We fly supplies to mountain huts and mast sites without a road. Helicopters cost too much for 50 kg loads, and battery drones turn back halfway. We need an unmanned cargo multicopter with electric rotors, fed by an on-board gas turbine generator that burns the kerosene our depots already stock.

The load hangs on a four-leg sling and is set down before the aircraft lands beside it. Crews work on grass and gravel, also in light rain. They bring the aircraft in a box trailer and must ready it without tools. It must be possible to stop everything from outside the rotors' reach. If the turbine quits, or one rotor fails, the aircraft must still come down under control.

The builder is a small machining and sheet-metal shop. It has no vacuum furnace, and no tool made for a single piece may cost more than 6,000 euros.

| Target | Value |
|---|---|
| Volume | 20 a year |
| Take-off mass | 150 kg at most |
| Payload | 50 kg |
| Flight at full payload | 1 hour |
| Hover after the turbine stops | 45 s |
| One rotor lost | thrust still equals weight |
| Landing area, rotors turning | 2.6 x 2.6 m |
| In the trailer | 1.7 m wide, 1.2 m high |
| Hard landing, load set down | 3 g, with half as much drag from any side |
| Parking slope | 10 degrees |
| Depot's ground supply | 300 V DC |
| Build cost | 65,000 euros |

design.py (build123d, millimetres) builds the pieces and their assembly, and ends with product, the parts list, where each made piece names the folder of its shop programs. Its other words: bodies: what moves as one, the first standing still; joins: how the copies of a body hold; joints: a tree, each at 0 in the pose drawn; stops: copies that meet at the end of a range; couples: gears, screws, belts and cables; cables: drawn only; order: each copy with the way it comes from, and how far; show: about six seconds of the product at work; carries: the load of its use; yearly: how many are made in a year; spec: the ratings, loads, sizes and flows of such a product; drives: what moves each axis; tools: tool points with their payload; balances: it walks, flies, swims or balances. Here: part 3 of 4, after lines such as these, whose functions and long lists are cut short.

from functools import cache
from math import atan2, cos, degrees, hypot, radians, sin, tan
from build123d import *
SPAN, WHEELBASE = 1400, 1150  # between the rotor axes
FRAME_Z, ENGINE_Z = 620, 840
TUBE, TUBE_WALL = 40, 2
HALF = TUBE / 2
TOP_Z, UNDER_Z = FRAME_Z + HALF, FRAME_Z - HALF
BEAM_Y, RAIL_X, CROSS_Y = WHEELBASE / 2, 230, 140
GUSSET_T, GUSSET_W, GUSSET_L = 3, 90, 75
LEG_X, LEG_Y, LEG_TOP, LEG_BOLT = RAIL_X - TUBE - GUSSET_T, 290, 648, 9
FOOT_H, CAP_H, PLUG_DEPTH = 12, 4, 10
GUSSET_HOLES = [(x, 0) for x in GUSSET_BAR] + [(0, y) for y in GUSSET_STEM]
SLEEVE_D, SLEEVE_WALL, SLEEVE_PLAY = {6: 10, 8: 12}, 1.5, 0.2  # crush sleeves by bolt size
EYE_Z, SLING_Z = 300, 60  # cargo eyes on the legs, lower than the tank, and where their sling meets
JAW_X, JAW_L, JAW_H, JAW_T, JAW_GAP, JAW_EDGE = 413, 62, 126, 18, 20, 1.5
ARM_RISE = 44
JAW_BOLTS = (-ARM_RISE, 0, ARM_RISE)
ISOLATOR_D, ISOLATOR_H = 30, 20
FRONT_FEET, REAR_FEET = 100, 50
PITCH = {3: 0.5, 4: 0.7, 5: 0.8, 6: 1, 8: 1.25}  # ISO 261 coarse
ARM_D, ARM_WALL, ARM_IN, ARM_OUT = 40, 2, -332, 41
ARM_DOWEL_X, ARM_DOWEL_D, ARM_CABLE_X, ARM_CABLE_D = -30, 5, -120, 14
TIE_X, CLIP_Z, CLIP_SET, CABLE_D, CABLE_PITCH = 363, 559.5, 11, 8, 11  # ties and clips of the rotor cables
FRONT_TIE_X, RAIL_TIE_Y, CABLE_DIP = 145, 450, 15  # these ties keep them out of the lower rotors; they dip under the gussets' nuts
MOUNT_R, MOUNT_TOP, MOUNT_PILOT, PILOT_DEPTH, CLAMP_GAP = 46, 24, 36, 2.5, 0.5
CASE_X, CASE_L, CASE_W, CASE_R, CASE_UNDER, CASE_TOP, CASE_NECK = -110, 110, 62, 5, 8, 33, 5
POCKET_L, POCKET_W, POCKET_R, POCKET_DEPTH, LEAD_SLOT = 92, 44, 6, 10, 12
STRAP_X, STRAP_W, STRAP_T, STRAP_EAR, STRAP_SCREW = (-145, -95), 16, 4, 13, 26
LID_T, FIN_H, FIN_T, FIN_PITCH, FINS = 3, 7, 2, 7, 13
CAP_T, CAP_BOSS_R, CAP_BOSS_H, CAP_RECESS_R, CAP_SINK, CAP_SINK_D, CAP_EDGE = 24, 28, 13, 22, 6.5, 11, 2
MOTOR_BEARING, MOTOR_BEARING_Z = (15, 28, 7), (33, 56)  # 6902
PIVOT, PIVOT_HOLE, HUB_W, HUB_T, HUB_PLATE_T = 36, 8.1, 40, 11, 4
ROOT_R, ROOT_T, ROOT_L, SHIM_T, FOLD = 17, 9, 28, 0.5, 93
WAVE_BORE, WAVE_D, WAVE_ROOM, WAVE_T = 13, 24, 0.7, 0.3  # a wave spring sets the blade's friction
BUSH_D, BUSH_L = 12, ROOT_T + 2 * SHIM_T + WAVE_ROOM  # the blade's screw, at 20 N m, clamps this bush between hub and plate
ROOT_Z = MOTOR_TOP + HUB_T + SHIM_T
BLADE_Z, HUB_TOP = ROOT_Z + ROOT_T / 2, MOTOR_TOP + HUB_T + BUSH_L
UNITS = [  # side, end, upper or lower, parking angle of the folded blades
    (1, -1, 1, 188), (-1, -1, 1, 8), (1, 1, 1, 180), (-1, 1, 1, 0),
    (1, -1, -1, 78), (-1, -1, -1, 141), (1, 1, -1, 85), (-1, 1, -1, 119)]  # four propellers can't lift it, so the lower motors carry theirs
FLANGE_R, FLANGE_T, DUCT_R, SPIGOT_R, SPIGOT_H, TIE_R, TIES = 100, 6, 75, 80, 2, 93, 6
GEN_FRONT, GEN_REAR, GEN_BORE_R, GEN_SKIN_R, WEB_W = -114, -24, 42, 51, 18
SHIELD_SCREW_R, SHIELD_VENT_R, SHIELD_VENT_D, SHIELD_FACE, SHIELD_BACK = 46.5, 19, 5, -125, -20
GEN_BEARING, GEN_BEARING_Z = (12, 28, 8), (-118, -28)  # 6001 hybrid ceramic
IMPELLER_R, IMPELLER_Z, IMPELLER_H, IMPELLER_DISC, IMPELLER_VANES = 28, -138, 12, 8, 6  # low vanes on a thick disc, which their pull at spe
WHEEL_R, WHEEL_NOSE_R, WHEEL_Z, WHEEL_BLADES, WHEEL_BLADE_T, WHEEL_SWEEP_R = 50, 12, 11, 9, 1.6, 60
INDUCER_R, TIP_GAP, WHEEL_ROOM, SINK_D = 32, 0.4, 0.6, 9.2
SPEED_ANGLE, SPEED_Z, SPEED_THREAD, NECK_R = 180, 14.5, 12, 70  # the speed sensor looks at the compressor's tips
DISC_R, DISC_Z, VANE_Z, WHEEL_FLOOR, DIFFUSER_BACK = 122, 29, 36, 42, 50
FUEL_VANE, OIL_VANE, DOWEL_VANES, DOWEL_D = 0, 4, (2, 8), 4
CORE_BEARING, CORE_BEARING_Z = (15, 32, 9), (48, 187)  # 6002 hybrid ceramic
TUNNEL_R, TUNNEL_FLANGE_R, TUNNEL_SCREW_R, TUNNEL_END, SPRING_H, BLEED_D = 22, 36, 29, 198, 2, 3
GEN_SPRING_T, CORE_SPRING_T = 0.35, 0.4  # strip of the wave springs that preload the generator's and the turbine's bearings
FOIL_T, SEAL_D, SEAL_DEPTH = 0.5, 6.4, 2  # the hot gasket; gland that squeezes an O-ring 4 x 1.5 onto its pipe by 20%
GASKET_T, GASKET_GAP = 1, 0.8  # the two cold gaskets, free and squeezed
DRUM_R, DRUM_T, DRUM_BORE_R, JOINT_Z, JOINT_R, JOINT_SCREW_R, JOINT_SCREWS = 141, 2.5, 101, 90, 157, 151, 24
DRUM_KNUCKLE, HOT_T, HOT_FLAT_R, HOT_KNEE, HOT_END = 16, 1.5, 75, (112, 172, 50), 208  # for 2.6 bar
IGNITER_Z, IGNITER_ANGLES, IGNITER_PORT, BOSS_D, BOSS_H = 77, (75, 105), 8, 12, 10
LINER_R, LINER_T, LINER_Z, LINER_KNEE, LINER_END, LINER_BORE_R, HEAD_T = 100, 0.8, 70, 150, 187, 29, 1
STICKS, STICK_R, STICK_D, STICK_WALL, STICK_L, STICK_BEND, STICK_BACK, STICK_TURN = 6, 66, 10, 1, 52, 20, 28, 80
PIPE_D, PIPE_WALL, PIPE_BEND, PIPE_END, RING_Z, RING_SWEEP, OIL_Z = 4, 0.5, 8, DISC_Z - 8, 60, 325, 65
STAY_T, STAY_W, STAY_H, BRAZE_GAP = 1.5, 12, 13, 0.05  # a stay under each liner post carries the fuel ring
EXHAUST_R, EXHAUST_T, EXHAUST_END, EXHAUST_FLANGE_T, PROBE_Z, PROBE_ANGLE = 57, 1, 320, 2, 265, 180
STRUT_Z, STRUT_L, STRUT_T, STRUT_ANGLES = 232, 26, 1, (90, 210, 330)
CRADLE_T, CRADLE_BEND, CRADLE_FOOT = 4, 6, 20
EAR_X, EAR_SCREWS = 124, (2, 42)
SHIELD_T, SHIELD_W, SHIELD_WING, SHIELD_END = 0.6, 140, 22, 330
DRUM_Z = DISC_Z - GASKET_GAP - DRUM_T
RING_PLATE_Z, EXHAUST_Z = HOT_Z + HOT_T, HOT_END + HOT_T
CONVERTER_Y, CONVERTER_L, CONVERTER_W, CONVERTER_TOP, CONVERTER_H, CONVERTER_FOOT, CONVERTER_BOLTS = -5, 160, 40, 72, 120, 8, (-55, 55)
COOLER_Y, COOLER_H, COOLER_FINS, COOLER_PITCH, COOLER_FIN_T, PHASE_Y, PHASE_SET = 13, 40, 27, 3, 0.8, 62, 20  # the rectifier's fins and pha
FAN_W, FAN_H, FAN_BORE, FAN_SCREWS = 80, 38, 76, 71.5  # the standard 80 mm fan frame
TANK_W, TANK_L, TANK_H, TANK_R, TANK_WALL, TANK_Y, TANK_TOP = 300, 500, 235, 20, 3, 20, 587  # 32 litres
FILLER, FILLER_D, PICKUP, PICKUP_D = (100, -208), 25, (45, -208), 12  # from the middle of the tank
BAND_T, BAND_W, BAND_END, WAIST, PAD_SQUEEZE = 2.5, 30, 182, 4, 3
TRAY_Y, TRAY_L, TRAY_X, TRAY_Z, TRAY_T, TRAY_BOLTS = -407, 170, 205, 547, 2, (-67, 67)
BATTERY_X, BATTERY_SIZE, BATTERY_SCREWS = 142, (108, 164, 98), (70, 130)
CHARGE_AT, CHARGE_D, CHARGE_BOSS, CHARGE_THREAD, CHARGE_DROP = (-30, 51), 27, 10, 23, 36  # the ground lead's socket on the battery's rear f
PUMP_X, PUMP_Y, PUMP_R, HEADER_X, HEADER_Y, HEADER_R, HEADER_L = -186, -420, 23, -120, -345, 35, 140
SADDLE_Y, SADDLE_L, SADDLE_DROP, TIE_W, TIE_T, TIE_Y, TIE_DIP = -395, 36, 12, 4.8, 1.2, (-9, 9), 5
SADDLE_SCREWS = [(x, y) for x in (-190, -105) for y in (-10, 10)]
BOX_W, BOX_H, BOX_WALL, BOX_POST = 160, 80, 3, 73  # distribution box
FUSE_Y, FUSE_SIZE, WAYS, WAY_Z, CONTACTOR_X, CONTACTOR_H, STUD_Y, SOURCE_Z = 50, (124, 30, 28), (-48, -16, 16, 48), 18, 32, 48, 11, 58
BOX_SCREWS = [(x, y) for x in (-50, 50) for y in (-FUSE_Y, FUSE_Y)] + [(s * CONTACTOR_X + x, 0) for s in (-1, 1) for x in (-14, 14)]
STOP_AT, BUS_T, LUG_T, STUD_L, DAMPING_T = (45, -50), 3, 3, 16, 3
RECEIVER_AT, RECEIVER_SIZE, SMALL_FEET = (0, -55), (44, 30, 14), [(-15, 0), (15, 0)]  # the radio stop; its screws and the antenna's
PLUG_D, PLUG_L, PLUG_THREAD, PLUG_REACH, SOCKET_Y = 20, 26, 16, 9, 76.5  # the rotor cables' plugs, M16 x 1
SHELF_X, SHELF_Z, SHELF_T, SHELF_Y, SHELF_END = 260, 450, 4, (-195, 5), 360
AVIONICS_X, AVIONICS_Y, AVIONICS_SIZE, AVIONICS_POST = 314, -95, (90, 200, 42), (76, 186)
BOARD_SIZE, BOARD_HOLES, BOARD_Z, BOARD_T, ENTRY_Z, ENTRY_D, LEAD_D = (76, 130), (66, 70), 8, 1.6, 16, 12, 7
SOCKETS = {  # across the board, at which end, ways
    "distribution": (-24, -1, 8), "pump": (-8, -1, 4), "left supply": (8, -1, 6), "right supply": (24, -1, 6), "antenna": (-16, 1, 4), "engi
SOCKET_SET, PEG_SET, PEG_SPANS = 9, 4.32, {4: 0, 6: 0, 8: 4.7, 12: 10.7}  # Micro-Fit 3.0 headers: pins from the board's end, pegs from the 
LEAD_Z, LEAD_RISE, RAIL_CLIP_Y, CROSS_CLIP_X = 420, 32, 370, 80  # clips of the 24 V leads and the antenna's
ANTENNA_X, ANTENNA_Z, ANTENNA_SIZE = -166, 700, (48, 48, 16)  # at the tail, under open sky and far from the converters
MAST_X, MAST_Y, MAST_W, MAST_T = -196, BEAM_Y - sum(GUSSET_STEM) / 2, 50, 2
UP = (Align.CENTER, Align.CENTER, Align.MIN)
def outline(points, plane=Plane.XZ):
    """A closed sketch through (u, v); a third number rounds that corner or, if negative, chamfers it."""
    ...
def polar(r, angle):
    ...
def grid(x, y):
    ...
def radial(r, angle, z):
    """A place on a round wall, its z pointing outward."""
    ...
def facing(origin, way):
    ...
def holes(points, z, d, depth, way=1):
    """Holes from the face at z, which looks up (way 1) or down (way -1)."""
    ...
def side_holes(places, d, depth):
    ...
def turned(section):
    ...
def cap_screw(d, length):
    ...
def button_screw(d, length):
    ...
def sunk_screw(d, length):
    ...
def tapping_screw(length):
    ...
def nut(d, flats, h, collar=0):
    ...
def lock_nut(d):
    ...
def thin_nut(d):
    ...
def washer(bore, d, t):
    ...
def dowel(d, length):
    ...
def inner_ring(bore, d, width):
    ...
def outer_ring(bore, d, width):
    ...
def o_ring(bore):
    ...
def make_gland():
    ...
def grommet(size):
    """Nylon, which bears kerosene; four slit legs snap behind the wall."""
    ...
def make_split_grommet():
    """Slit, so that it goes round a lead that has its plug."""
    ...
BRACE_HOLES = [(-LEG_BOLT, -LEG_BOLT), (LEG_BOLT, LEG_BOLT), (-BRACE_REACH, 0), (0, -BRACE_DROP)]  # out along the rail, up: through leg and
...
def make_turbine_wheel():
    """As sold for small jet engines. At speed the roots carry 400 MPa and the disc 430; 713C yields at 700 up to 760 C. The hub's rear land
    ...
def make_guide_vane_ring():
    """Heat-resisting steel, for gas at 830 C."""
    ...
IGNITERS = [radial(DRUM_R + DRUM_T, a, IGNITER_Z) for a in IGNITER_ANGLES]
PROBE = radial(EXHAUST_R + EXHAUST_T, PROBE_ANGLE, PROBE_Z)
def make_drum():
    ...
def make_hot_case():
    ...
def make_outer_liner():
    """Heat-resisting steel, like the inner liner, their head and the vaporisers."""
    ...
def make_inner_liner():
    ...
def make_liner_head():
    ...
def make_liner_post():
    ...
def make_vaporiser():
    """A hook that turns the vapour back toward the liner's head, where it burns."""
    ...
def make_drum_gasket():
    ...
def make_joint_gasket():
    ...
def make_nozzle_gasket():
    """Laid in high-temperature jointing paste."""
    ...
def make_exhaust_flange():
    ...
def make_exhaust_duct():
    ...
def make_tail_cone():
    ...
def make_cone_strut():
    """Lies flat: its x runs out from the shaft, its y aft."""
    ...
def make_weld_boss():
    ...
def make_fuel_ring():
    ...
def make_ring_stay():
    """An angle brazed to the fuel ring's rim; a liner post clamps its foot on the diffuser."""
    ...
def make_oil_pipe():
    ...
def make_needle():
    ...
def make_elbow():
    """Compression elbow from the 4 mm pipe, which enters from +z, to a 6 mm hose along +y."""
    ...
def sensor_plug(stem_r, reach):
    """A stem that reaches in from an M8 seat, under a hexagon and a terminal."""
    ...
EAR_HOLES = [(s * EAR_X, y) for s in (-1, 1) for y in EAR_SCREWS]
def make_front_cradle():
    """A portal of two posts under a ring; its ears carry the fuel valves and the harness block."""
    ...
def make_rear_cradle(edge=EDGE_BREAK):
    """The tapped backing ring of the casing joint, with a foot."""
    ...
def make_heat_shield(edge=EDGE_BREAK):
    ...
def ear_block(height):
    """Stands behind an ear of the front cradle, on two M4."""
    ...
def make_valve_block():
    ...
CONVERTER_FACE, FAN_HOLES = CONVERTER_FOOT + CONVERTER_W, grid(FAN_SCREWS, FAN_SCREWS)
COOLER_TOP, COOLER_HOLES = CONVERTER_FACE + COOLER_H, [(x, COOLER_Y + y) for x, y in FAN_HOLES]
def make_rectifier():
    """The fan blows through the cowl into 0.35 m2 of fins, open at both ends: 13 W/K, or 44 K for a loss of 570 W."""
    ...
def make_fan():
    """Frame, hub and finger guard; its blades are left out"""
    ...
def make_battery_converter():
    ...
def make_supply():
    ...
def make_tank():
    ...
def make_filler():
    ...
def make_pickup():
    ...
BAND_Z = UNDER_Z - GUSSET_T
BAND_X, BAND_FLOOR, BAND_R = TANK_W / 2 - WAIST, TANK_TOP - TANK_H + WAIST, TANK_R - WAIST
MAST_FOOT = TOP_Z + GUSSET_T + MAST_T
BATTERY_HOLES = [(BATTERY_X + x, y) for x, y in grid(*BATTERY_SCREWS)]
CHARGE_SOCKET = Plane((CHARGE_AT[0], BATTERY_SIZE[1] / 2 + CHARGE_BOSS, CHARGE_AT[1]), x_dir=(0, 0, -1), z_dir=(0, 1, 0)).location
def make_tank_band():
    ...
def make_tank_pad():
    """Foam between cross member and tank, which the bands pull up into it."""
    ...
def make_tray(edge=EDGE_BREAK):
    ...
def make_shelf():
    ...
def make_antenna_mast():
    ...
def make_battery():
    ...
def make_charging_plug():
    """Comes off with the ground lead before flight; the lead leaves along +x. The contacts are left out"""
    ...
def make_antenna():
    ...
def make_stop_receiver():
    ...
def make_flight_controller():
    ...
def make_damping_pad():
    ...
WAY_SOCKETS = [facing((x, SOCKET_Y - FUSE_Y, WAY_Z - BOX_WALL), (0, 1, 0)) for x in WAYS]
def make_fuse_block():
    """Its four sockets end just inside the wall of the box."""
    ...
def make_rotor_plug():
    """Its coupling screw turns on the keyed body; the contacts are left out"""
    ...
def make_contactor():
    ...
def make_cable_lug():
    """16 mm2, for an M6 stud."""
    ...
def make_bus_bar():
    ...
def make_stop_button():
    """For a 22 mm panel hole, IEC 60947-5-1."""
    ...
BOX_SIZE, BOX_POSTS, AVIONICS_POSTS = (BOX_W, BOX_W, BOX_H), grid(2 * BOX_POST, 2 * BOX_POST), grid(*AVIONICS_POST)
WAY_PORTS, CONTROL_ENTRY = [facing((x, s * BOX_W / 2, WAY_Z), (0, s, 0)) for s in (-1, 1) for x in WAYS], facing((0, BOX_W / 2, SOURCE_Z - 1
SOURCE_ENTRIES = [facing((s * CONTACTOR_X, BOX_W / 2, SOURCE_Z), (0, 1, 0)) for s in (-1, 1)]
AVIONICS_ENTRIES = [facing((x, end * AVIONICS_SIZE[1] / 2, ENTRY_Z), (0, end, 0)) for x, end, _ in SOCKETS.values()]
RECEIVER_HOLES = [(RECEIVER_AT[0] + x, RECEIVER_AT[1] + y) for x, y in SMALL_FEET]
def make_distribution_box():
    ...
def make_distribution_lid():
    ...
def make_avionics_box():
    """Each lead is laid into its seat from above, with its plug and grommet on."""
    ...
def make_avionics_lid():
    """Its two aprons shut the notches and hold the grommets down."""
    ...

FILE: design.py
@cache
def make_engine_board():
    with BuildPart() as board:
        Box(*BOARD_SIZE, BOARD_T, align=UP)
        holes(grid(*BOARD_HOLES), BOARD_T, 3.2, BOARD_T)
        pegs = {(x + s * PEG_SPANS[ways] / 2, end * (BOARD_SIZE[1] / 2 - SOCKET_SET + PEG_SET)) for x, end, ways in SOCKETS.values() for s in (-1, 1)}
        holes(sorted(pegs), BOARD_T, 3, BOARD_T)
    return board.part


def tie_loop(r, inner, outer, plane=Plane.XZ):
    """Round a can of radius r, and under the saddle's bridge."""
    with BuildSketch(plane) as loop:
        with Locations((0, -TIE_DIP / 2)):
            SlotCenterToCenter(TIE_DIP, 2 * (r + outer), rotation=90)
            SlotCenterToCenter(TIE_DIP, 2 * (r + inner), rotation=90, mode=Mode.SUBTRACT)
    return loop.sketch


CANS = ((PUMP_X, PUMP_R), (HEADER_X, HEADER_R))


@cache
def make_saddle():
    """Carries pump and header tank; z runs along them, y up from their axes."""
    left, right = PUMP_X - 13, HEADER_X + HEADER_R + 2
    with BuildPart() as saddle:
        with BuildSketch():
            add(outline([(left, TRAY_Z - FRAME_Z), (right, TRAY_Z - FRAME_Z), (right, -SADDLE_DROP - 8), (left, -SADDLE_DROP - 4)], Plane.XY))
            for x, r in CANS:
                with Locations((x, 0)):
                    Circle(r, mode=Mode.SUBTRACT)
            with Locations(((left + right) / 2 - 4, TRAY_Z - FRAME_Z + 16)):
                RectangleRounded(64, 20, 6, mode=Mode.SUBTRACT)
        extrude(amount=SADDLE_L / 2, both=True)
        for x, r in CANS:
            for z in TIE_Y:
                extrude(tie_loop(r, 0, TIE_T + 0.8, Plane((x, 0, z))), TIE_W / 2 + 0.5, both=True, mode=Mode.SUBTRACT)
        side_holes([facing((x, TRAY_Z - FRAME_Z, z), (0, -1, 0)) for x, z in SADDLE_SCREWS], 2.3, 13)
    return saddle.part


@cache
def cable_tie(r):
    with BuildPart() as tie:
        extrude(tie_loop(r, 0, TIE_T), TIE_W / 2, both=True)
        with Locations((0, 0, r + 0.5)):
            Box(7, 7, 5, align=UP)
    return tie.part


@cache
def make_beam_tie():
    """Round the beam and the two cables that enter the arms."""
    apex = ARM_RISE - 5
    with BuildPart() as tie:
        for by, mode in ((TIE_T, Mode.ADD), (0, Mode.SUBTRACT)):
            half = [(HALF + by, -HALF - 0.4 * by), (HALF + by, HALF + 0.4 * by), (0, apex + 1.4 * by, CABLE_D / 2 + by)]
            extrude(outline(half + [(-p[0], -p[1], *p[2:]) for p in half], Plane.YZ), TIE_W / 2, both=True, mode=mode)
        with Locations(facing((0, HALF + 0.5, 0), (0, 1, 0))):
            Box(7, 7, 5, align=UP)
    return tie.part


@cache
def make_frame_tie():
    """Round a tube and the two cables that lie side by side under it."""
    with BuildPart() as tie:
        for by, mode in ((TIE_T, Mode.ADD), (0, Mode.SUBTRACT)):
            half = [(HALF + by, HALF + by), (HALF + by, -HALF - 0.6 * by), (CABLE_D / 2 + 1 + by / 4, -HALF - CABLE_D - by, CABLE_D / 2 + by)]
            extrude(outline(half + [(-p[0], *p[1:]) for p in half[::-1]], Plane.YZ), TIE_W / 2, both=True, mode=mode)
        with Locations(facing((0, HALF + 0.5, 0), (0, 1, 0))):
            Box(7, 7, 5, align=UP)
    return tie.part


@cache
def make_cable_clip():
    """For two cables, one above the other: x away from its base, z along them."""
    with BuildPart() as clip:
        with BuildSketch():
            Rectangle(2, 30, align=(Align.MIN, Align.CENTER))
            RectangleRounded(CLIP_SET + 6, CABLE_PITCH + 12, 3, align=(Align.MIN, Align.CENTER))
            with Locations((CLIP_SET, 0)):
                SlotCenterToCenter(CABLE_PITCH, CABLE_D + 0.2, rotation=90, mode=Mode.SUBTRACT)
                Rectangle(CLIP_SET, CABLE_D - 2, align=(Align.MIN, Align.CENTER), mode=Mode.SUBTRACT)
        extrude(amount=10, both=True)
    return clip.part


@cache
def make_pump_motor():
    return turned([(0, -66), (PUMP_R, -66, 4), (PUMP_R, 0), (0, 0)])


@cache
def make_pump_head():
    return turned([(0, 0), (PUMP_R, 0), (PUMP_R, 52, 5), (0, 52)])


@cache
def make_header_tank():
    end = HEADER_L / 2
    return turned([(0, -end - 14), (12, -end - 14, -1), (12, -end), (HEADER_R, -end, 12), (HEADER_R, end, 12), (0, end)])


@cache
def make_ground_plug():
    with BuildPart() as plug:
        Box(44, 24, 18, align=UP)
        fillet(plug.edges().filter_by(Axis.X), 4)
    return plug.part


# ================================================================ places
X, Y, Z, NX, NY, NZ = (1, 0, 0), (0, 1, 0), (0, 0, 1), (-1, 0, 0), (0, -1, 0), (0, 0, -1)
SIDES, QUARTERS, FLIP = (-1, 1), [(side, end) for side, end, _, _ in UNITS[:4]], Rot(180, 0, 0)


def place(origin, x=X, z=Z):
    return Plane(origin, x_dir=x, z_dir=z).location


def spots(base, points, z, way=1):
    return [base * Pos(x, y, z) * (FLIP if way < 0 else Location()) for x, y in points]


def each(bases, *places):
    return [base * p for base in bases for p in places]


WORLD = Location()
ARMS = [place((side * SPAN / 2, end * BEAM_Y, FRAME_Z + up * ARM_RISE), (side, 0, 0), (0, 0, up)) for side, end, up, _ in UNITS]
ROTORS = [place(arm.position, (*polar(-1, park), 0), (0, 0, up)) for arm, (_, _, up, park) in zip(ARMS, UNITS)]
SENSES = [side * end * up for side, end, up, _ in UNITS]  # 1: anticlockwise from above
BLADES = {(k, s): ROTORS[k] * Pos(0, s * PIVOT, BLADE_Z) * Rot(0, 0, s * (90 + FOLD)) * (FLIP if UNITS[k][2] < 0 else Location()) for k in range(8) for s in SIDES}
ENGINE = place((0, 0, ENGINE_Z), NX, Y)
JOINTS = [Pos(side * RAIL_X, end * BEAM_Y, 0) * Rot(0, 0, 90 + 90 * end) for side, end in QUARTERS] + [Pos(side * RAIL_X, end * CROSS_Y, 0) * Rot(0, 0, 90 * side) for side, end in QUARTERS]
JOINT_BOLTS = [tuple((joint * Pos(x, y, 0)).position)[:2] for joint in JOINTS for x, y in GUSSET_HOLES]
TRAY_POINTS = [(s * RAIL_X, TRAY_Y + y) for s in SIDES for y in TRAY_BOLTS]
RAILS, BEAMS = [Pos(s * RAIL_X, 0, FRAME_Z) * Rot(0, 0, 90) for s in SIDES], [Pos(0, s * BEAM_Y, FRAME_Z) for s in SIDES]
FRONT_CROSS, REAR_CROSS = (Pos(0, s * CROSS_Y, FRAME_Z) for s in SIDES)
LEGS = [place((side * LEG_X, end * LEG_Y, LEG_MID), Z, (0, end, 0)) for side, end in QUARTERS]
TUBES = ((RAILS, RAIL_MOUTHS), (BEAMS, BEAM_MOUTHS), ([FRONT_CROSS], FRONT_MOUTHS), ([REAR_CROSS], REAR_MOUTHS), (LEGS, LEG_MOUTHS))
SLEEVES = {size: [tube * mouth * Pos(0, 0, TUBE_WALL - TUBE) for tubes, sleeved in TUBES for tube in tubes for mouth, bolt in sleeved if bolt == size] for size in SLEEVE_D}
BRACES = [place((side * (LEG_X + RAIL_X) / 2 - end * GUSSET_T / 2, end * LEG_Y, FRAME_Z), (0, end, 0), (end, 0, 0)) for side, end in QUARTERS]
EYES = [leg * Pos(EYE_Z - LEG_MID, 0, HALF) for leg in LEGS]
FEET_POINTS = [(s * FRONT_FEET, -CROSS_Y) for s in SIDES] + [(s * REAR_FEET, CROSS_Y) for s in SIDES]
LEG_BOLTS = [(facing((side * (LEG_X - HALF + TUBE * (y < -HALF)), end * (LEG_Y + y), FRAME_Z + z), (-side, 0, 0)), GUSSET_T + TUBE * ((y > -HALF) + (z > -HALF)))
             for side, end in QUARTERS for y, z in BRACE_HOLES]  # the face under the head, and the grip
CLAMPS = [place((side * JAW_X, end * BEAM_Y, FRAME_Z), X, NY) for side, end in QUARTERS]
CONVERTERS = {(side, out): place((side * (RAIL_X + out * HALF), CONVERTER_Y, FRAME_Z), (0, side * out, 0), (side * out, 0, 0)) for side in SIDES for out in SIDES}
TANK, TRAY, BOX = Pos(0, TANK_Y, TANK_TOP - TANK_H / 2), Pos(0, TRAY_Y, 0), Pos(0, TRAY_Y, TRAY_Z)
AVIONICS, STUD_Z = Pos(AVIONICS_X, AVIONICS_Y, SHELF_Z), BOX_WALL + CONTACTOR_H
STUDS = [(s * CONTACTOR_X, y) for y in (-STUD_Y, STUD_Y) for s in SIDES]
LUGS = spots(BOX, STUDS[2:], STUD_Z) + [p * Rot(0, 0, turn) for p, turn in zip(spots(BOX, STUDS[:2], STUD_Z + BUS_T), (180, 60))]  # from the sources; to the fuse blocks
FUSE_BLOCKS = [BOX * Pos(0, s * FUSE_Y, BOX_WALL) * Rot(0, 0, 90 - 90 * s) for s in SIDES]
CHARGING_PLUG = BOX * Pos(BATTERY_X, 0, 0) * CHARGE_SOCKET
RECTIFIER, MAST = CONVERTERS[-1, -1], Pos(0, MAST_Y, 0)
ELBOWS = [Pos(x, y, PIPE_END) for x, y in PIPE_HOLES]
WASHER_T = 1.6


def under_joint(x, y):
    """Where the nut of a gusset bolt bears: the tank's bands and the shelf hang on these bolts."""
    return BAND_Z - (BAND_T if abs(x) < BAND_END else SHELF_T if abs(x - RAIL_X) < 1 and -LEG_Y < y < 0 else 0)


def over_joint(x, y):
    """Where its head bears: two of them hold the antenna's mast."""
    return MAST_FOOT if abs(x + RAIL_X) < 1 and abs(y - MAST_Y) < MAST_W / 2 else TOP_Z + GUSSET_T


PLAIN_BOLTS, HANGER_BOLTS = ([(x, y, over_joint(x, y)) for x, y in JOINT_BOLTS if (over_joint(x, y) - under_joint(x, y) > TUBE + 2 * GUSSET_T) == hangs] for hangs in (False, True))
CLIPS = [  # what it sticks to, where, the way it stands out, the way its cables run
    *[(f"Tank band-{1 + (end > 0)}", (side * (BAND_X + BAND_T), end * CROSS_Y, CLIP_Z), (side, 0, 0), Y) for side, end in QUARTERS],
    *[(f"Leg-{3 + (side < 0)}", (side * (LEG_X - HALF), LEG_Y, CLIP_Z), (-side, 0, 0), Y) for side in SIDES],
    *[(f"Leg-{1 + (side < 0)}", (side * LEG_X, HALF - LEG_Y, z), Y, X) for side, z in ((-1, LEAD_Z), (1, LEAD_Z), (1, LEAD_Z + LEAD_RISE))],
    ("Rail-1", (-RAIL_X, RAIL_CLIP_Y, TOP_Z), Z, Y), *[("Rear cross member-1", (s * CROSS_CLIP_X, CROSS_Y + HALF, FRAME_Z), Y, X) for s in SIDES]]
FRAME_TIES = [  # what it goes round, and where
    *[("Beam-1", Pos(side * FRONT_TIE_X, -BEAM_Y, FRAME_Z)) for side in SIDES],
    *[(f"Rail-{1 + (side > 0)}", Pos(side * RAIL_X, RAIL_TIE_Y, FRAME_Z) * Rot(0, 0, 90 * side)) for side in SIDES]]

if __name__ == "__main__":
    assembly = Compound(children=[
        *[p * make_rail() for p in RAILS],  # Rail

        *[p * make_beam() for p in BEAMS],  # Beam
        FRONT_CROSS * make_front_cross_member(),  # Front cross member-1
        REAR_CROSS * make_rear_cross_member(),  # Rear cross member-1
        *[Pos(0, 0, z) * joint * make_gusset() for z in (BAND_Z, TOP_Z) for joint in JOINTS],  # Gusset
        *[p * make_small_sleeve() for p in SLEEVES[6]],  # Small sleeve
        *[p * make_large_sleeve() for p in SLEEVES[8]],  # Large sleeve
        *[p * cap_screw(6, 55) for p in [Pos(at) for at in PLAIN_BOLTS] + spots(WORLD, TRAY_POINTS, TOP_Z + WASHER_T)],  # Frame bolt
        *[Pos(at) * cap_screw(6, 60) for at in HANGER_BOLTS],  # Hanger bolt
        *[Pos(x, y, under_joint(x, y)) * FLIP * lock_nut(6) for x, y in JOINT_BOLTS],  # Frame nut
        *[p * lock_nut(6) for p in spots(WORLD, TRAY_POINTS, UNDER_Z - TRAY_T, -1)],  # Frame nut
        *[p * washer(6.4, 12, WASHER_T) for p in spots(WORLD, TRAY_POINTS, TOP_Z)],  # Tray washer
        *[p * make_leg() for p in LEGS],  # Leg
        *[p * make_leg_brace() for p in BRACES],  # Leg brace
        *[p * washer(8.4, 16, WASHER_T) for p in [p for p, _ in LEG_BOLTS] + [p * Pos(0, 0, -grip - WASHER_T) for p, grip in LEG_BOLTS]],  # Washer
        *[p * washer(8.4, 16, WASHER_T) for p in EYES + spots(WORLD, FEET_POINTS, UNDER_Z, -1)],  # Washer
        *[p * Pos(0, 0, WASHER_T) * cap_screw(8, 100) for p, grip in LEG_BOLTS if grip > 2 * TUBE],  # Leg bolt
        *[p * Pos(0, 0, WASHER_T) * cap_screw(8, 60) for p, grip in LEG_BOLTS if grip < 2 * TUBE],  # Brace bolt
        *[p * Pos(0, 0, -grip - WASHER_T) * FLIP * lock_nut(8) for p, grip in LEG_BOLTS],  # Leg nut
        *[Pos(side * LEG_X, end * LEG_Y, LEG_TOP) * tube_plug(CAP_H) for side, end in QUARTERS],  # Leg cap
        *[Pos(side * LEG_X, end * LEG_Y, FOOT_H) * FLIP * tube_plug(FOOT_H) for side, end in QUARTERS],  # Foot
        *[p * cap_screw(8, 50) for p in each(EYES, Pos(0, 0, WASHER_T)) + spots(WORLD, FEET_POINTS, UNDER_Z - WASHER_T, -1)],  # Through bolt
        *[p * Pos(0, 0, -TUBE) * Rot(0, 0, 90) * FLIP * make_cargo_eye() for p in EYES],  # Cargo eye
        *[p * make_isolator() for p in spots(WORLD, FEET_POINTS, TOP_Z)],  # Isolator
        *[p * make_clamp_jaw() for p in each(CLAMPS, Pos(0, 0, JAW_GAP / 2), Pos(0, 0, -JAW_GAP / 2) * FLIP)],  # Clamp jaw
        *[p * button_screw(8, 70) for c in CLAMPS for p in spots(c, [(0, y) for y in JAW_BOLTS], JAW_GAP / 2 + JAW_T)],  # Clamp bolt
        *[p * lock_nut(8) for c in CLAMPS for p in spots(c, [(0, y) for y in JAW_BOLTS], -JAW_GAP / 2 - JAW_T, -1)],  # Clamp nut
        *[Pos(side * TIE_X, end * BEAM_Y, FRAME_Z) * make_beam_tie() for side, end in QUARTERS],  # Beam tie
        *[p * make_frame_tie() for _, p in FRAME_TIES],  # Frame tie
        *[place(at, out, along) * make_cable_clip() for _, at, out, along in CLIPS],  # Cable clip

        *[a * make_arm() for a in ARMS],  # Arm
        *[a * make_motor_mount() for a in ARMS],  # Motor mount
        *[a * Pos(ARM_DOWEL_X, 0, MOUNT_TOP - 10) * dowel(ARM_DOWEL_D, 10) for a in ARMS],  # Arm dowel
        *[a * Pos(ARM_CABLE_X, 0, CASE_TOP - POCKET_DEPTH) * make_lead_bush() for a in ARMS],  # Lead bush
        *[a * make_mount_cap() for a in ARMS],  # Mount cap
        *[p * make_arm_strap() for p in each(ARMS, *[place((x, 0, 0), Y, X) for x in STRAP_X])],  # Arm strap
        *[p * cap_screw(5, 25) for a in ARMS for p in spots(a, STRAP_HOLES, -STRAP_EAR, -1)],  # Strap screw
        *[a * Pos(CASE_X, 0, CASE_TOP) * make_controller_lid() for a in ARMS],  # Controller lid
        *[a * Pos(CASE_X, 0, CASE_TOP) * make_speed_controller() for a in ARMS],  # Speed controller
        *[p * cap_screw(3, 10) for a in ARMS for p in spots(a, LID_HOLES, CASE_TOP + LID_T)],  # Lid screw
        *[a * facing((ARM_OUT, 0, 0), X) * make_position_light() for a in ARMS],  # Position light
        *[a * make_motor_base() for a in ARMS],  # Motor base
        *[p * cap_screw(6, 50) for a in ARMS for p in spots(a, MOTOR_HOLES, CAP_SINK - CAP_T, -1)],  # Motor screw
        *[a * make_stator() for a in ARMS],  # Stator
        *[a * Pos(0, 0, z) * outer_ring(*MOTOR_BEARING) for a in ARMS for z in MOTOR_BEARING_Z],  # Motor bearing outer
        *[r * Pos(0, 0, z) * inner_ring(*MOTOR_BEARING) for r in ROTORS for z in MOTOR_BEARING_Z],  # Motor bearing inner
        *[r * make_bearing_spacer() for r in ROTORS],  # Bearing spacer
        *[r * make_motor_shaft() for r in ROTORS],  # Motor shaft
        *[r * Pos(0, 0, NUT_Z) * thin_nut(12) for r in ROTORS],  # Shaft nut
        *[r * make_bell_cap() for r in ROTORS],  # Bell cap
        *[r * make_flux_ring() for r in ROTORS],  # Flux ring
        *[r * make_magnet_ring() for r in ROTORS],  # Magnet ring
        *[r * make_hub() for r in ROTORS],  # Hub
        *[r * Pos(0, 0, HUB_TOP) * make_hub_plate() for r in ROTORS],  # Hub plate
        *[p * cap_screw(5, 35) for r in ROTORS for p in spots(r, HUB_HOLES, HUB_TOP + HUB_PLATE_T)],  # Hub screw
        *[p * make_pivot_bush() for r in ROTORS for p in spots(r, PIVOTS, ROOT_Z - SHIM_T)],  # Pivot bush
        *[p * washer(BUSH_D + 0.2, 32, SHIM_T) for r in ROTORS for z in (ROOT_Z - SHIM_T, ROOT_Z + ROOT_T) for p in spots(r, PIVOTS, z)],  # Blade washer
        *[p * wave_spring(WAVE_BORE, WAVE_D, WAVE_ROOM, WAVE_T) for r in ROTORS for p in spots(r, PIVOTS, HUB_TOP - WAVE_ROOM)],  # Blade spring
        *[p * button_screw(8, 25) for r in ROTORS for p in spots(r, PIVOTS, HUB_TOP + HUB_PLATE_T)],  # Blade screw
        *[p * make_blade_ccw() for (k, s), p in BLADES.items() if SENSES[k] > 0],  # Blade CCW
        *[p * make_blade_cw() for (k, s), p in BLADES.items() if SENSES[k] < 0],  # Blade CW

        ENGINE * make_intake_bell(),  # Intake bell-1
        ENGINE * make_front_cradle(),  # Front cradle-1
        *[p * cap_screw(6, 110) for p in spots(ENGINE, TIE_HOLES, BELL_FACE - FLANGE_T, -1)],  # Tie bolt
        ENGINE * make_generator_housing(),  # Generator housing-1
        *[ENGINE * p * make_gland() for p in GLANDS],  # Gland
        ENGINE * make_coreless_stator(),  # Coreless stator-1
        ENGINE * make_front_shield(),  # Front shield-1
        ENGINE * make_rear_shield(),  # Rear shield-1
        *[p * cap_screw(4, 20) for p in spots(ENGINE, SHIELD_HOLES, SHIELD_FACE, -1)],  # Front shield screw
        *[p * cap_screw(4, 12) for p in spots(ENGINE, SHIELD_HOLES, SHIELD_BACK)],  # Rear shield screw
        ENGINE * Pos(0, 0, FORE_Z - SPRING_H) * wave_spring(GEN_BEARING[1] - 4, GEN_BEARING[1], SPRING_H, GEN_SPRING_T),  # Generator spring-1
        *[ENGINE * Pos(0, 0, z) * o_ring(GEN_BEARING[1]) for z in (FORE_DAMPER_Z, AFT_DAMPER_Z)],  # Shield damper ring
        *[ENGINE * Pos(0, 0, z) * outer_ring(*GEN_BEARING) for z in GEN_BEARING_Z],  # Generator bearing outer
        *[ENGINE * Pos(0, 0, z) * inner_ring(*GEN_BEARING) for z in GEN_BEARING_Z],  # Generator bearing inner
        ENGINE * make_generator_shaft(),  # Generator shaft-1
        ENGINE * make_halbach_rotor(),  # Halbach rotor-1
        ENGINE * make_flux_disc(),  # Flux disc-1
        ENGINE * make_magnet_sleeve(),  # Magnet sleeve-1
        ENGINE * Pos(0, 0, QUILL_Z) * make_quill(),  # Quill-1
        ENGINE * make_cooling_impeller(),  # Cooling impeller-1
        ENGINE * Pos(0, 0, IMPELLER_Z) * FLIP * thin_nut(8),  # Impeller nut-1
        ENGINE * make_dome(),  # Dome-1
        *[ENGINE * p * button_screw(3, 6) for p in DOME_SEATS],  # Dome screw
        ENGINE * make_inlet_casing(),  # Inlet casing-1
        ENGINE * SPEED_SEAT * sensor_plug(3, NECK_R - INDUCER_R - 0.3),  # Speed sensor-1
        ENGINE * make_diffuser(),  # Diffuser-1
        *[p * dowel(DOWEL_D, 16) for p in spots(ENGINE, DOWEL_HOLES, DISC_Z + 1)],  # Diffuser dowel
        *[p * o_ring(PIPE_D) for p in spots(ENGINE, PIPE_HOLES, VANE_Z - SEAL_DEPTH / 2)],  # Pipe seal
        ENGINE * make_bearing_tunnel(),  # Bearing tunnel-1
        *[p * sunk_screw(4, 12) for p in spots(ENGINE, TUNNEL_HOLES + POST_HOLES, WHEEL_BACK + WHEEL_ROOM + 0.12, -1)],  # Tunnel screw
        ENGINE * Pos(0, 0, DAMPER_Z) * o_ring(CORE_BEARING[1]),  # Damper ring-1
        ENGINE * Pos(0, 0, WARM_Z - SPRING_H) * wave_spring(CORE_BEARING[1] - 4, CORE_BEARING[1], SPRING_H, CORE_SPRING_T),  # Turbine spring-1
        *[ENGINE * Pos(0, 0, z) * outer_ring(*CORE_BEARING) for z in CORE_BEARING_Z],  # Turbine bearing outer
        *[ENGINE * Pos(0, 0, z) * inner_ring(*CORE_BEARING) for z in CORE_BEARING_Z],  # Turbine bearing inner
        ENGINE * make_turbine_shaft(),  # Turbine shaft-1
        ENGINE * make_compressor_wheel(),  # Compressor wheel-1
        ENGINE * make_turbine_wheel(),  # Turbine wheel-1
        *[ENGINE * p * thin_nut(10) for p in (Pos(0, 0, WHEEL_Z) * FLIP, Pos(0, 0, HUB_BACK))],  # Wheel nut
        ENGINE * Pos(0, 0, DISC_Z - GASKET_T) * make_drum_gasket(),  # Drum gasket-1
        ENGINE * make_drum(),  # Drum-1
        *[p * button_screw(4, 20) for p in spots(ENGINE, DRUM_HOLES, DRUM_Z, -1)],  # Drum screw
        *[ENGINE * p * make_weld_boss() for p in (*IGNITERS, PROBE)],  # Weld boss
        *[ENGINE * p * Pos(0, 0, BOSS_H) * sensor_plug(3, 62) for p in IGNITERS],  # Igniter
        ENGINE * PROBE * Pos(0, 0, BOSS_H) * sensor_plug(1.5, 32),  # Thermocouple-1
        ENGINE * make_fuel_ring(),  # Fuel ring-1
        *[ENGINE * Pos(0, 0, DIFFUSER_BACK) * Rot(0, 0, a) * make_ring_stay() for a in POST_ANGLES],  # Ring stay
        *[p * make_needle() for p in spots(ENGINE, STICK_HOLES, RING_Z + 0.5)],  # Needle
        ENGINE * Rot(0, 0, RING_START + RING_SWEEP) * facing((STICK_R, 1, RING_Z), NY) * dowel(2.9, 4),  # Ring plug-1
        ENGINE * Pos(*PIPE_HOLES[0], DIFFUSER_BACK) * washer(4.1, 8, 1),  # Pipe collar-1
        ENGINE * make_oil_pipe(),  # Oil pipe-1
        ENGINE * radial(TUNNEL_R - 7, OIL_ANGLE, OIL_Z) * washer(0.2, 2.9, 4),  # Oil jet-1
        *[ENGINE * p * make_elbow() for p in ELBOWS],  # Elbow
        ENGINE * Pos(0, 0, LINER_Z - HEAD_T) * make_liner_head(),  # Liner head-1
        *[ENGINE * Rot(0, 0, a) * Pos(STICK_R, 0, LINER_Z - HEAD_T - 1) * Rot(0, 0, STICK_TURN) * make_vaporiser() for a in STICK_ANGLES],  # Vaporiser
        *[p * make_liner_post() for p in spots(ENGINE, POST_HOLES, DIFFUSER_BACK + STAY_T)],  # Liner post
        ENGINE * make_inner_liner(),  # Inner liner-1
        ENGINE * make_outer_liner(),  # Outer liner-1
        ENGINE * Pos(0, 0, JOINT_Z) * make_joint_gasket(),  # Joint gasket-1
        ENGINE * make_hot_case(),  # Hot case-1
        *[p * cap_screw(4, 10) for p in spots(ENGINE, JOINT_HOLES, JOINT_Z - DRUM_T, -1)],  # Joint screw
        ENGINE * make_guide_vane_ring(),  # Guide vane ring-1
        ENGINE * Pos(0, 0, HOT_END - FOIL_T) * make_nozzle_gasket(),  # Nozzle gasket-1
        ENGINE * Pos(0, 0, EXHAUST_Z) * make_exhaust_flange(),  # Exhaust flange-1
        ENGINE * make_exhaust_duct(),  # Exhaust duct-1
        ENGINE * make_tail_cone(),  # Tail cone-1
        *[ENGINE * Rot(0, 0, a) * place((0, STRUT_T / 2, 0), X, NY) * make_cone_strut() for a in STRUT_ANGLES],  # Cone strut
        *[p * washer(4.3, 7, 0.5) for p in spots(ENGINE, EXHAUST_HOLES, EXHAUST_Z + EXHAUST_FLANGE_T)],  # Safety washer
        *[p * cap_screw(4, 10) for p in spots(ENGINE, EXHAUST_HOLES, EXHAUST_Z + EXHAUST_FLANGE_T + 0.5)],  # Exhaust screw
        ENGINE * make_rear_cradle(),  # Rear cradle-1
        Pos(0, CROSS_Y, TOP_Z + ISOLATOR_H + CRADLE_T) * make_heat_shield(),  # Heat shield-1
        *[Pos(x, y, TOP_Z + ISOLATOR_H + CRADLE_T + SHIELD_T * (y > 0)) * cap_screw(8, 12) for x, y in FEET_POINTS],  # Foot screw
        ENGINE * Pos(EAR_X, 0, GEN_FRONT) * make_valve_block(),  # Valve block-1
        ENGINE * Pos(-EAR_X, 0, GEN_FRONT) * ear_block(22),  # Harness block-1
        *[p * cap_screw(4, 12) for p in spots(ENGINE, EAR_HOLES, BELL_FACE, -1)],  # Ear screw

        RECTIFIER * make_rectifier(),  # Rectifier-1
        RECTIFIER * Pos(0, COOLER_Y, COOLER_TOP) * make_fan(),  # Fan-1
        *[p * cap_screw(4, 45) for p in spots(RECTIFIER, COOLER_HOLES, COOLER_TOP + FAN_H)],  # Fan screw
        CONVERTERS[1, -1] * make_battery_converter(),  # Battery converter-1
        *[CONVERTERS[s, 1] * make_supply() for s in SIDES],  # Supply
        *[p * cap_screw(6, 100) for s in SIDES for p in spots(CONVERTERS[s, 1], [(x, 0) for x in CONVERTER_BOLTS], CONVERTER_FACE)],  # Converter bolt
        TANK * make_tank(),  # Tank-1
        TANK * Pos(*FILLER, TANK_H / 2) * make_filler(),  # Filler-1
        TANK * Pos(*PICKUP, TANK_H / 2) * make_pickup(),  # Pickup-1
        *[Pos(0, s * CROSS_Y, UNDER_Z) * FLIP * make_tank_pad() for s in SIDES],  # Tank pad
        *[Pos(0, s * CROSS_Y, 0) * make_tank_band() for s in SIDES],  # Tank band
        TRAY * make_tray(),  # Tray-1
        BOX * Pos(BATTERY_X, 0, 0) * make_battery(),  # Battery-1
        CHARGING_PLUG * make_charging_plug(),  # Charging plug-1
        *[p * cap_screw(5, 12) for p in spots(BOX, BATTERY_HOLES, -TRAY_T, -1)],  # Battery screw
        BOX * make_distribution_box(),  # Distribution box-1
        *[p * make_fuse_block() for p in FUSE_BLOCKS],  # Fuse block
        *[p * make_rotor_plug() for p in each(FUSE_BLOCKS, *WAY_SOCKETS)],  # Rotor plug
        *[BOX * Pos(s * CONTACTOR_X, 0, BOX_WALL) * make_contactor() for s in SIDES],  # Contactor
        *[p * cap_screw(4, 12) for p in spots(BOX, BOX_SCREWS, -TRAY_T, -1)],  # Box screw
        BOX * Pos(0, -STUD_Y, STUD_Z) * make_bus_bar(),  # Bus bar-1
        *[p * make_cable_lug() for p in LUGS],  # Cable lug
        *[p * Pos(0, 0, LUG_T) * lock_nut(6) for p in LUGS],  # Stud nut
        BOX * Pos(0, 0, BOX_H) * make_distribution_lid(),  # Distribution lid-1
        BOX * Pos(*STOP_AT, BOX_H + BOX_WALL) * make_stop_button(),  # Stop button-1
        BOX * Pos(*STOP_AT, BOX_H) * FLIP * nut(22, 27, 5),  # Button nut-1
        BOX * Pos(*RECEIVER_AT, BOX_H) * FLIP * make_stop_receiver(),  # Stop receiver-1
        *[p * cap_screw(3, 8) for p in spots(BOX, RECEIVER_HOLES, BOX_H + BOX_WALL)],  # Receiver screw
        BOX * CONTROL_ENTRY * grommet("small"),  # Small grommet-1
        *[AVIONICS * p * make_split_grommet() for p in AVIONICS_ENTRIES],  # Split grommet
        *[BOX * p * grommet("large") for p in SOURCE_ENTRIES],  # Large grommet
        place((0, SADDLE_Y, FRAME_Z), X, NY) * make_saddle(),  # Saddle-1
        facing((PUMP_X, PUMP_Y, FRAME_Z), Y) * make_pump_motor(),  # Pump motor-1
        facing((PUMP_X, PUMP_Y, FRAME_Z), Y) * make_pump_head(),  # Pump head-1
        facing((HEADER_X, HEADER_Y - 10, FRAME_Z), Y) * make_header_tank(),  # Header tank-1
        *[Pos(PUMP_X, SADDLE_Y + y, FRAME_Z) * cable_tie(PUMP_R) for y in TIE_Y],  # Pump tie
        *[Pos(HEADER_X, SADDLE_Y + y, FRAME_Z) * cable_tie(HEADER_R) for y in TIE_Y],  # Header tie
        make_shelf(),  # Shelf-1
        AVIONICS * make_avionics_box(),  # Avionics box-1
        AVIONICS * Pos(0, 0, BOARD_Z) * make_engine_board(),  # Engine board-1
        *[p * tapping_screw(8) for p in spots(AVIONICS, grid(*BOARD_HOLES), BOARD_Z + BOARD_T)],  # Board screw
        AVIONICS * Pos(0, 0, AVIONICS_SIZE[2]) * make_avionics_lid(),  # Avionics lid-1
        AVIONICS * Pos(0, 0, AVIONICS_SIZE[2]) * FLIP * make_damping_pad(),  # Damping pad-1
        AVIONICS * Pos(0, 0, AVIONICS_SIZE[2] - DAMPING_T) * FLIP * make_flight_controller(),  # Flight controller-1
        *[p * tapping_screw(13) for p in spots(BOX, BOX_POSTS, BOX_H + BOX_WALL) + spots(AVIONICS, AVIONICS_POSTS, AVIONICS_SIZE[2] + BOX_WALL)],  # Case screw

        *[p * tapping_screw(13) for p in spots(AVIONICS, AVIONICS_POSTS, -SHELF_T, -1) + spots(Pos(0, SADDLE_Y, TRAY_Z), SADDLE_SCREWS, -TRAY_T, -1)],  # Case screw
        MAST * make_antenna_mast(),  # Antenna mast-1
        MAST * Pos(ANTENNA_X, 0, ANTENNA_Z) * make_antenna(),  # Antenna-1
        *[p * cap_screw(3, 8) for p in spots(MAST * Pos(ANTENNA_X, 0, 0), SMALL_FEET, ANTENNA_Z - MAST_T, -1)],  # Antenna screw
        Pos(140, -332, 0) * make_ground_plug(),  # Ground plug-1
    ])


# ================================================================ product
ALU, HARD_ALU, SHEET_ALU, STAINLESS, CRMO = "aluminium 6061-T6", "aluminium 7075-T6", "aluminium 5052-H32", "stainless steel 304", "alloy steel 42CrMo4"
BRIGHT, BLACK, DULL, DARK = "aluminium", "black anodised", "stainless steel", "blackened steel"
MADE = {
    **dict.fromkeys(["Rail", "Beam", "Front cross member", "Rear cross member", "Leg", "Small sleeve", "Large sleeve", "Leg brace"], (ALU, BRIGHT)),
    **dict.fromkeys(["Gusset", "Clamp jaw", "Arm", "Motor mount", "Mount cap", "Arm strap", "Controller lid", "Motor base", "Bell cap"], (ALU, BLACK)),
    **dict.fromkeys(["Hub", "Hub plate"], (HARD_ALU, BLACK)),
    **dict.fromkeys(["Motor shaft", "Generator shaft", "Turbine shaft", "Quill"], (CRMO, "steel")),
    "Bearing spacer": ("free-cutting steel 11SMnPb30", DARK), "Flux ring": ("structural steel S355", DARK), "Flux disc": ("steel C45", "steel"),
    **dict.fromkeys(["Intake bell", "Generator housing", "Front shield", "Rear shield", "Cooling impeller", "Inlet casing", "Diffuser"], (ALU, BRIGHT)),
    "Bearing tunnel": ("stainless steel 420", DULL), "Dome": (SHEET_ALU, "polished aluminium"),
    **dict.fromkeys(["Guide vane ring", "Liner head", "Vaporiser", "Inner liner", "Outer liner"], ("stainless steel 310", DULL)),
    **dict.fromkeys(["Drum", "Hot case", "Weld boss", "Fuel ring", "Oil pipe", "Liner post", "Exhaust flange", "Exhaust duct", "Tail cone", "Cone strut", "Rear cradle", "Heat shield"], (STAINLESS, DULL)),
    **dict.fromkeys(["Drum gasket", "Joint gasket"], ("rubber FKM", "black rubber")), **dict.fromkeys(["Nozzle gasket", "Bus bar"], ("copper", "copper")),
    **dict.fromkeys(["Front cradle", "Tank band", "Tray", "Shelf", "Antenna mast"], (SHEET_ALU, BRIGHT)),
    "Tank": ("HDPE", "#7d7558 plastic"), "Tank pad": ("foam", "black foam"), "Damping pad": ("foam", "black foam"),
    "Distribution box": ("ABS V0", "black plastic"), "Distribution lid": ("ABS V0", "black plastic"), "Saddle": ("PETG", "black plastic"),
    "Avionics box": ("ASA", "white plastic"), "Avionics lid": ("ASA", "white plastic"), "Engine board": ("FR4", "green plastic"),
    "Pivot bush": ("stainless steel 17-4PH", DULL), "Ring stay": (STAINLESS, DULL)}
STANDARD = {
    "Frame bolt": "ISO4762 M6x55", "Hanger bolt": "ISO4762 M6x60", "Frame nut": "ISO7040 M6", "Tray washer": "ISO7089 M6", "Washer": "ISO7089 M8", "Leg bolt": "ISO4762 M8x100", "Leg nut": "ISO7040 M8",
    "Through bolt": "ISO4762 M8x50", "Clamp bolt": "ISO7380 M8x70", "Clamp nut": "ISO7040 M8", "Arm dowel": "ISO2338 5x10", "Strap screw": "ISO4762 M5x25", "Lid screw": "ISO4762 M3x10",
    "Motor screw": "ISO4762 M6x50", "Motor bearing outer": "BEARING 6902", "Motor bearing inner": "BEARING 6902", "Shaft nut": "ISO4035 M12x1", "Hub screw": "ISO4762 M5x35",
    "Blade screw": "ISO7380 M8x25", "Tie bolt": "ISO4762 M6x110", "Gland": "GLAND M12", "Front shield screw": "ISO4762 M4x20", "Rear shield screw": "ISO4762 M4x12",
    "Impeller nut": "ISO4035 M8 LH", "Dome screw": "ISO7380 M3x6", "Diffuser dowel": "ISO2338 4x16", "Pipe seal": "ORING 4x1.5", "Tunnel screw": "ISO10642 M4x12", "Wheel nut": "ISO4035 M10x1 LH",
    "Drum screw": "ISO7380 M4x20", "Joint screw": "ISO4762 M4x10", "Exhaust screw": "ISO4762 M4x10", "Foot screw": "ISO4762 M8x12", "Ear screw": "ISO4762 M4x12",
    "Converter bolt": "ISO4762 M6x100", "Battery screw": "ISO4762 M5x12", "Box screw": "ISO4762 M4x12", "Stud nut": "ISO7040 M6", "Board screw": "TAPPING 2.9x8",
    "Case screw": "TAPPING 2.9x13", "Antenna screw": "ISO4762 M3x8", "Receiver screw": "ISO4762 M3x8", "Fan screw": "ISO4762 M4x45", "Brace bolt": "ISO4762 M8x60"}


def threads(points, d, z0, z1, male=False, pitch=None):
    return [{"male": male, "d": d, "pitch": pitch or PITCH[d], "from": [x, y, z0], "to": [x, y, z1]} for x, y in points]


def bought(name, material, finish, grams, **more):
    return {"bought": name, "material": material, "finish": finish, "grams": grams, **more}


CENTRE, RUBBER, PLASTIC, CARBON = [(0, 0)], "black rubber", "black plastic", "#4a484c plastic"
MOTOR = "frameless outrunner motor kit 96 x 30, 24 slots 28 poles, 200 V 5 kW, 7 kW peak"
GENERATOR = "starter generator motor kit, carbon-banded Halbach rotor and coreless stator, 200 V 33 kW at 95000 rpm"
GREASED = "hybrid ceramic spindle bearing 6001, 12 x 28 x 8, sealed and greased for 100000 rpm"
OILED = "hybrid ceramic turbine bearing 6002, 15 x 32 x 9, cageless, for oil mist, rings for 300 C"
PUMP, BUTTON = "brushless gear pump for kerosene 24 V 40 W with built-in driver, speed input and tacho output", "emergency stop switch 22 mm, 3 NC, 24 V 6 A"
CONVERTER_THREADS, EAR_THREADS = threads([(x, 0) for x in CONVERTER_BOLTS], 6, 0, 15), threads([(0, y) for y in EAR_SCREWS], 4, 0, 10)
UNITS_BOUGHT = {
    "Leg cap": bought("ribbed tube plug 40 x 40", "HDPE", PLASTIC, 9), "Foot": bought("ribbed rubber tube foot 40 x 40", "rubber NBR", "#8a8468 rubber", 26),
    "Cargo eye": bought("swivel eye nut M8, 300 kg in any direction", "steel", "zinc steel", 50, threads=threads(CENTRE, 8, 0, 12)),
    "Isolator": bought("silicone bobbin isolator 30 x 20, M8 both ends", "steel", RUBBER, 42,  # silicone between two steel ends
                       threads=threads(CENTRE, 8, 0, 9.5) + threads(CENTRE, 8, ISOLATOR_H, ISOLATOR_H - 9)),
    "Lead bush": bought("flanged nylon bush 12 x 14 x 6", "PA6", PLASTIC, 0.4), "Cable clip": bought("self-adhesive clip for two 8 mm cables", "PA6", PLASTIC, 4),
    **{tie: bought("cable tie 4.8 x 250", "PA6", PLASTIC, 1.5, flexible=True) for tie in ("Beam tie", "Frame tie")},
    "Safety washer": bought("serrated safety washer 4.3 x 7 x 0.5", "stainless steel", DULL, 0.1),
    "Oil jet": bought("restrictor insert 2.9 x 4, orifice 0.2", "stainless steel", DULL, 0.2),
    "Speed controller": bought("potted speed controller board 300 V 30 A, sensorless, CAN", "FR4", "green plastic", 95),
    "Position light": bought("LED position light 12 V 1 W for 40 mm tube", "PC", "#2e1012 plastic", 18),
    "Stator": bought(MOTOR, "copper", "copper", 870), "Magnet ring": bought(MOTOR, "steel", "nickel", 148),
    "Blade washer": bought("PTFE washer 12.2 x 32 x 0.5", "PTFE", PLASTIC, 0.8),
    "Blade spring": bought("wave spring washer 24 x 13, 1.3 high free, 100 N", "spring steel", "steel", 0.7, flexible=True),
    "Blade CCW": bought("carbon folding propeller blade 36 x 19, anticlockwise", "carbon fibre", CARBON, 140),
    "Blade CW": bought("carbon folding propeller blade 36 x 19, clockwise", "carbon fibre", CARBON, 140),
    "Coreless stator": bought(GENERATOR, "copper", "copper", 1650), "Halbach rotor": bought(GENERATOR, "steel", "nickel", 285), "Magnet sleeve": bought(GENERATOR, "carbon fibre", CARBON, 35),
    "Compressor wheel": bought("billet turbocharger compressor wheel 63 x 100, 9 blades, bore 10, balanced, for 105000 rpm", HARD_ALU, BRIGHT, 165),
    "Turbine wheel": bought("axial turbine wheel 105, 19 blades, bore 12, vacuum-cast in 713C, X-rayed, balanced and spin-tested to 105000 rpm", "nickel alloy 713C", DULL, 620),
    "Damper ring": bought("O-ring 32 x 1.5, FKM for 220 C", "rubber FKM", RUBBER, 0.4), "Shield damper ring": bought("O-ring 28 x 1.5, FKM for 220 C", "rubber FKM", RUBBER, 0.3),
    "Speed sensor": bought("eddy-current turbo speed sensor M8, 24 V 0.5 W", "stainless steel", DULL, 18, threads=threads(CENTRE, 8, 0, -10, True)),
    "Generator bearing outer": bought(GREASED, "stainless steel", "steel", 11), "Generator bearing inner": bought(GREASED, "stainless steel", "steel", 7),
    "Turbine bearing outer": bought(OILED, "stainless steel", "steel", 16), "Turbine bearing inner": bought(OILED, "stainless steel", "steel", 10),
    "Generator spring": bought("wave spring washer 28 x 24, 3 high free, 40 N", "spring steel", "steel", 0.3, flexible=True),
    "Turbine spring": bought("wave spring washer 32 x 28, 3 high free, 40 N, Inconel X-750 for 650 C", "nickel alloy X-750", "steel", 0.4, flexible=True),
    "Igniter": bought("kerosene start burner with ceramic glow element, M8, 24 V 60 W", "stainless steel", DULL, 22, threads=threads(CENTRE, 8, 0, -10, True)),
    "Thermocouple": bought("type K thermocouple probe M8", "stainless steel", DULL, 16, threads=threads(CENTRE, 8, 0, -10, True)),
    "Needle": bought("capillary needle 1 x 0.5 x 20", "stainless steel", DULL, 0.1), "Ring plug": bought("stainless pin 2.9 x 4", "stainless steel", DULL, 0.2),
    "Pipe collar": bought("stainless shim washer 4.1 x 8 x 1", "stainless steel", DULL, 0.3),
    "Cable lug": bought("tube cable lug 16 mm2, M6", "copper", "tin", 10),
    "Elbow": bought("compression elbow, 4 mm pipe to 6 mm hose", "brass", "nickel", 12),
    "Valve block": bought("twin solenoid fuel valve (main with two outlets, start), normally closed, 24 V 8 W", "aluminium", "#55523c paint", 210, threads=EAR_THREADS),
    "Harness block": bought("sealed 12-way harness junction 24 V 8 A", "PBT-GF30", "#9a9684 plastic", 60, threads=EAR_THREADS),
    "Rectifier": bought("SiC active rectifier and starter inverter 300 V 35 kW, with heat sink for forced air and 24 V fan outlet", "aluminium", BRIGHT, 1950,
                        threads=CONVERTER_THREADS + threads(COOLER_HOLES, 4, COOLER_TOP, COOLER_TOP - 10)),
    "Fan": bought("sealed axial fan 80 x 38 with finger guard, 24 V 20 W, 80 m3/h at 150 Pa", "PBT-GF30", PLASTIC, 190),
    "Battery converter": bought("SiC two-way DC/DC converter 300 V 35 kW for 60 s", "aluminium", BRIGHT, 1900, threads=CONVERTER_THREADS),
    "Supply": bought("isolated DC/DC power supply 300 V to 24 V 300 W", "aluminium", BRIGHT, 850),
    "Filler": bought("spin-weld filler neck with vented cap", "HDPE", PLASTIC, 20), "Pickup": bought("spin-weld tank pickup with dip tube and strainer, 6 mm", "HDPE", PLASTIC, 10),
    "Battery": bought("lithium-ion battery pack in a hard case, 72S 266 V 2.2 Ah 60C, with protection, thermistor, fuse, service plug and interlocked charging socket", "PA6-GF30", "#2b2d31 plastic", 4100,
                      threads=threads(grid(*BATTERY_SCREWS), 5, 0, 12.5) + [
                          {"male": False, "d": CHARGE_THREAD, "pitch": 1, "from": list(CHARGE_SOCKET.position), "to": list((CHARGE_SOCKET * Pos(0, 0, -CHARGE_BOSS)).position)}]),
    "Charging plug": bought("keyed screw-locking angle plug M23, touch-proof, 2 x 30 A 500 V and interlock contact", "PA6", PLASTIC, 45, threads=threads(CENTRE, CHARGE_THREAD, 0, -PLUG_REACH, True, 1)),
    "Fuse block": bought("4-way two-pole fuse block 500 V DC 30 A with keyed M16 sockets, CAN hub and control terminals", "PBT-GF30", PLASTIC, 190, threads=threads([(-50, 0), (50, 0)], 4, 0, 10) + [
        {"male": False, "d": PLUG_THREAD, "pitch": 1, "from": list(p.position), "to": list((p * Pos(0, 0, -PLUG_REACH - 1)).position)} for p in WAY_SOCKETS]),
    "Rotor plug": bought("keyed screw-locking plug M16, 2 x 30 A 500 V and CAN", "PA6", PLASTIC, 16, threads=threads(CENTRE, PLUG_THREAD, 0, -PLUG_REACH, True, 1)),
    "Stop receiver": bought("radio emergency stop receiver 24 V 1 W, 3 NC relay contacts 6 A that open on command", "ABS", PLASTIC, 35, threads=threads(SMALL_FEET, 3, 0, 7.5)),
    "Split grommet": bought("split rubber grommet 7 x 12 for a 3 mm panel", "rubber NBR", RUBBER, 0.8),
    "Contactor": bought("contactor 450 V DC 200 A with precharge, coil 24 V 3 W with suppressor", "PBT-GF30", PLASTIC, 190,
                        threads=threads([(-14, 0), (14, 0)], 4, 0, 10) + threads([(0, -STUD_Y), (0, STUD_Y)], 6, CONTACTOR_H, CONTACTOR_H + STUD_L, True)),
    "Stop button": bought(BUTTON, "PA6", "#8c1c18 plastic", 40, threads=threads(CENTRE, 22, 0, -12, True, 1)),
    "Button nut": bought("panel nut M22 x 1", "PA6", PLASTIC, 2, threads=threads(CENTRE, 22, 0, 5, False, 1)),
    "Small grommet": bought("nylon snap-in grommet 8.5 x 12", "PA6", PLASTIC, 0.5, flexible=True), "Large grommet": bought("nylon snap-in grommet 13 x 17", "PA6", PLASTIC, 0.8, flexible=True),
    "Pump motor": bought(PUMP, "aluminium", BLACK, 240), "Pump head": bought(PUMP, "aluminium", "#2a6cc4 paint", 190),
    "Header tank": bought("header tank with air trap and fuel filter, 0.45 litre", "HDPE", "#d8d4c0 plastic", 110),
    "Pump tie": bought("cable tie 4.8 x 200", "PA6", PLASTIC, 1, flexible=True), "Header tie": bought("cable tie 4.8 x 300", "PA6", PLASTIC, 2, flexible=True),
    "Flight controller": bought("flight controller 5 V 3 W with two supply inputs, two inertial sensors, barometer, radio link and CAN", "ABS", PLASTIC, 70),
    "Antenna": bought("satellite receiver with compass 5 V 0.5 W, CAN", "ASA", "white plastic", 45, threads=threads(SMALL_FEET, 3, 0, 7.5)),
    "Ground plug": bought("touch-proof ground supply coupler with interlock, 300 V 60 A", "PA6", "#a89448 plastic", 45)}
PIECES = {**{name: {"folder": name.lower().replace(" ", "_"), "material": material, "finish": finish} for name, (material, finish) in MADE.items()},
          **{name: {"bought": code} for name, code in STANDARD.items()}, **UNITS_BOUGHT}
PIECES["Pipe seal"]["material"] = "rubber FKM"
for name in ("Strap screw", "Lid screw", "Motor screw", "Hub screw", "Blade screw"):
    PIECES[name]["finish"] = DARK
for name in ("Frame bolt", "Hanger bolt", "Leg bolt", "Brace bolt", "Through bolt", "Clamp bolt", "Tie bolt", "Drum screw", "Joint screw", "Exhaust screw", "Dome screw", "Ear screw", "Converter bolt"):
    PIECES[name]["finish"] = DULL


def one(piece, k=0):
    return f"{piece}-{k + 1}"


def some(piece, count, k=0):
    """The k-th set of so many copies."""
    return [one(piece, k * count + i) for i in range(count)]


def way(base, v):
    return [round(c, 6) for c in (base * Pos(*v)).position - base.position]


def point(base, *v):
    return [round(c, 3) for c in (base * Pos(*v)).position]


ROTOR_NAMES = [f"{'front' if end < 0 else 'rear'} {'right' if side > 0 else 'left'} {'upper' if up > 0 else 'lower'}" for side, end, up, _ in UNITS]
BLADE_COPIES = {key: one(piece, i) for piece, sense in (("Blade CCW", 1), ("Blade CW", -1)) for i, key in enumerate(key for key in BLADES if SENSES[key[0]] == sense)}
BLADE_NAMES = {(k, s): f"{ROTOR_NAMES[k]} blade {'a' if s < 0 else 'b'}" for k, s in BLADES}

bodies = {"frame": ["Rail-1"],
          "generator": [one(p) for p in ("Generator shaft", "Halbach rotor", "Flux disc", "Magnet sleeve", "Cooling impeller", "Impeller nut", "Quill")] + some("Generator bearing inner", 2),
          "turbine": [one(p) for p in ("Turbine shaft", "Compressor wheel", "Turbine wheel")] + some("Wheel nut", 2) + some("Turbine bearing inner", 2)}
joints = [{"name": name, "type": "hinge", "on": "frame", "moves": name, "at": point(ENGINE, 0, 0, z), "axis": Y} for name, z in (("generator", AFT_Z), ("turbine", COLD_Z))]
# The quill in its socket: the generator drives only to start; once alight, the turbine drives it
couples = [{"follows": "turbine", "drive": "generator", "ratio": 1, "between": ["Turbine shaft-1", "Quill-1"]}]
drives = [{"joint": "generator", "by": ["Coreless stator-1", "Halbach rotor-1"], "rated": 3.3, "peak": 4, "speed": 95000 * 6}]
stops, joins, locked = [], [], []
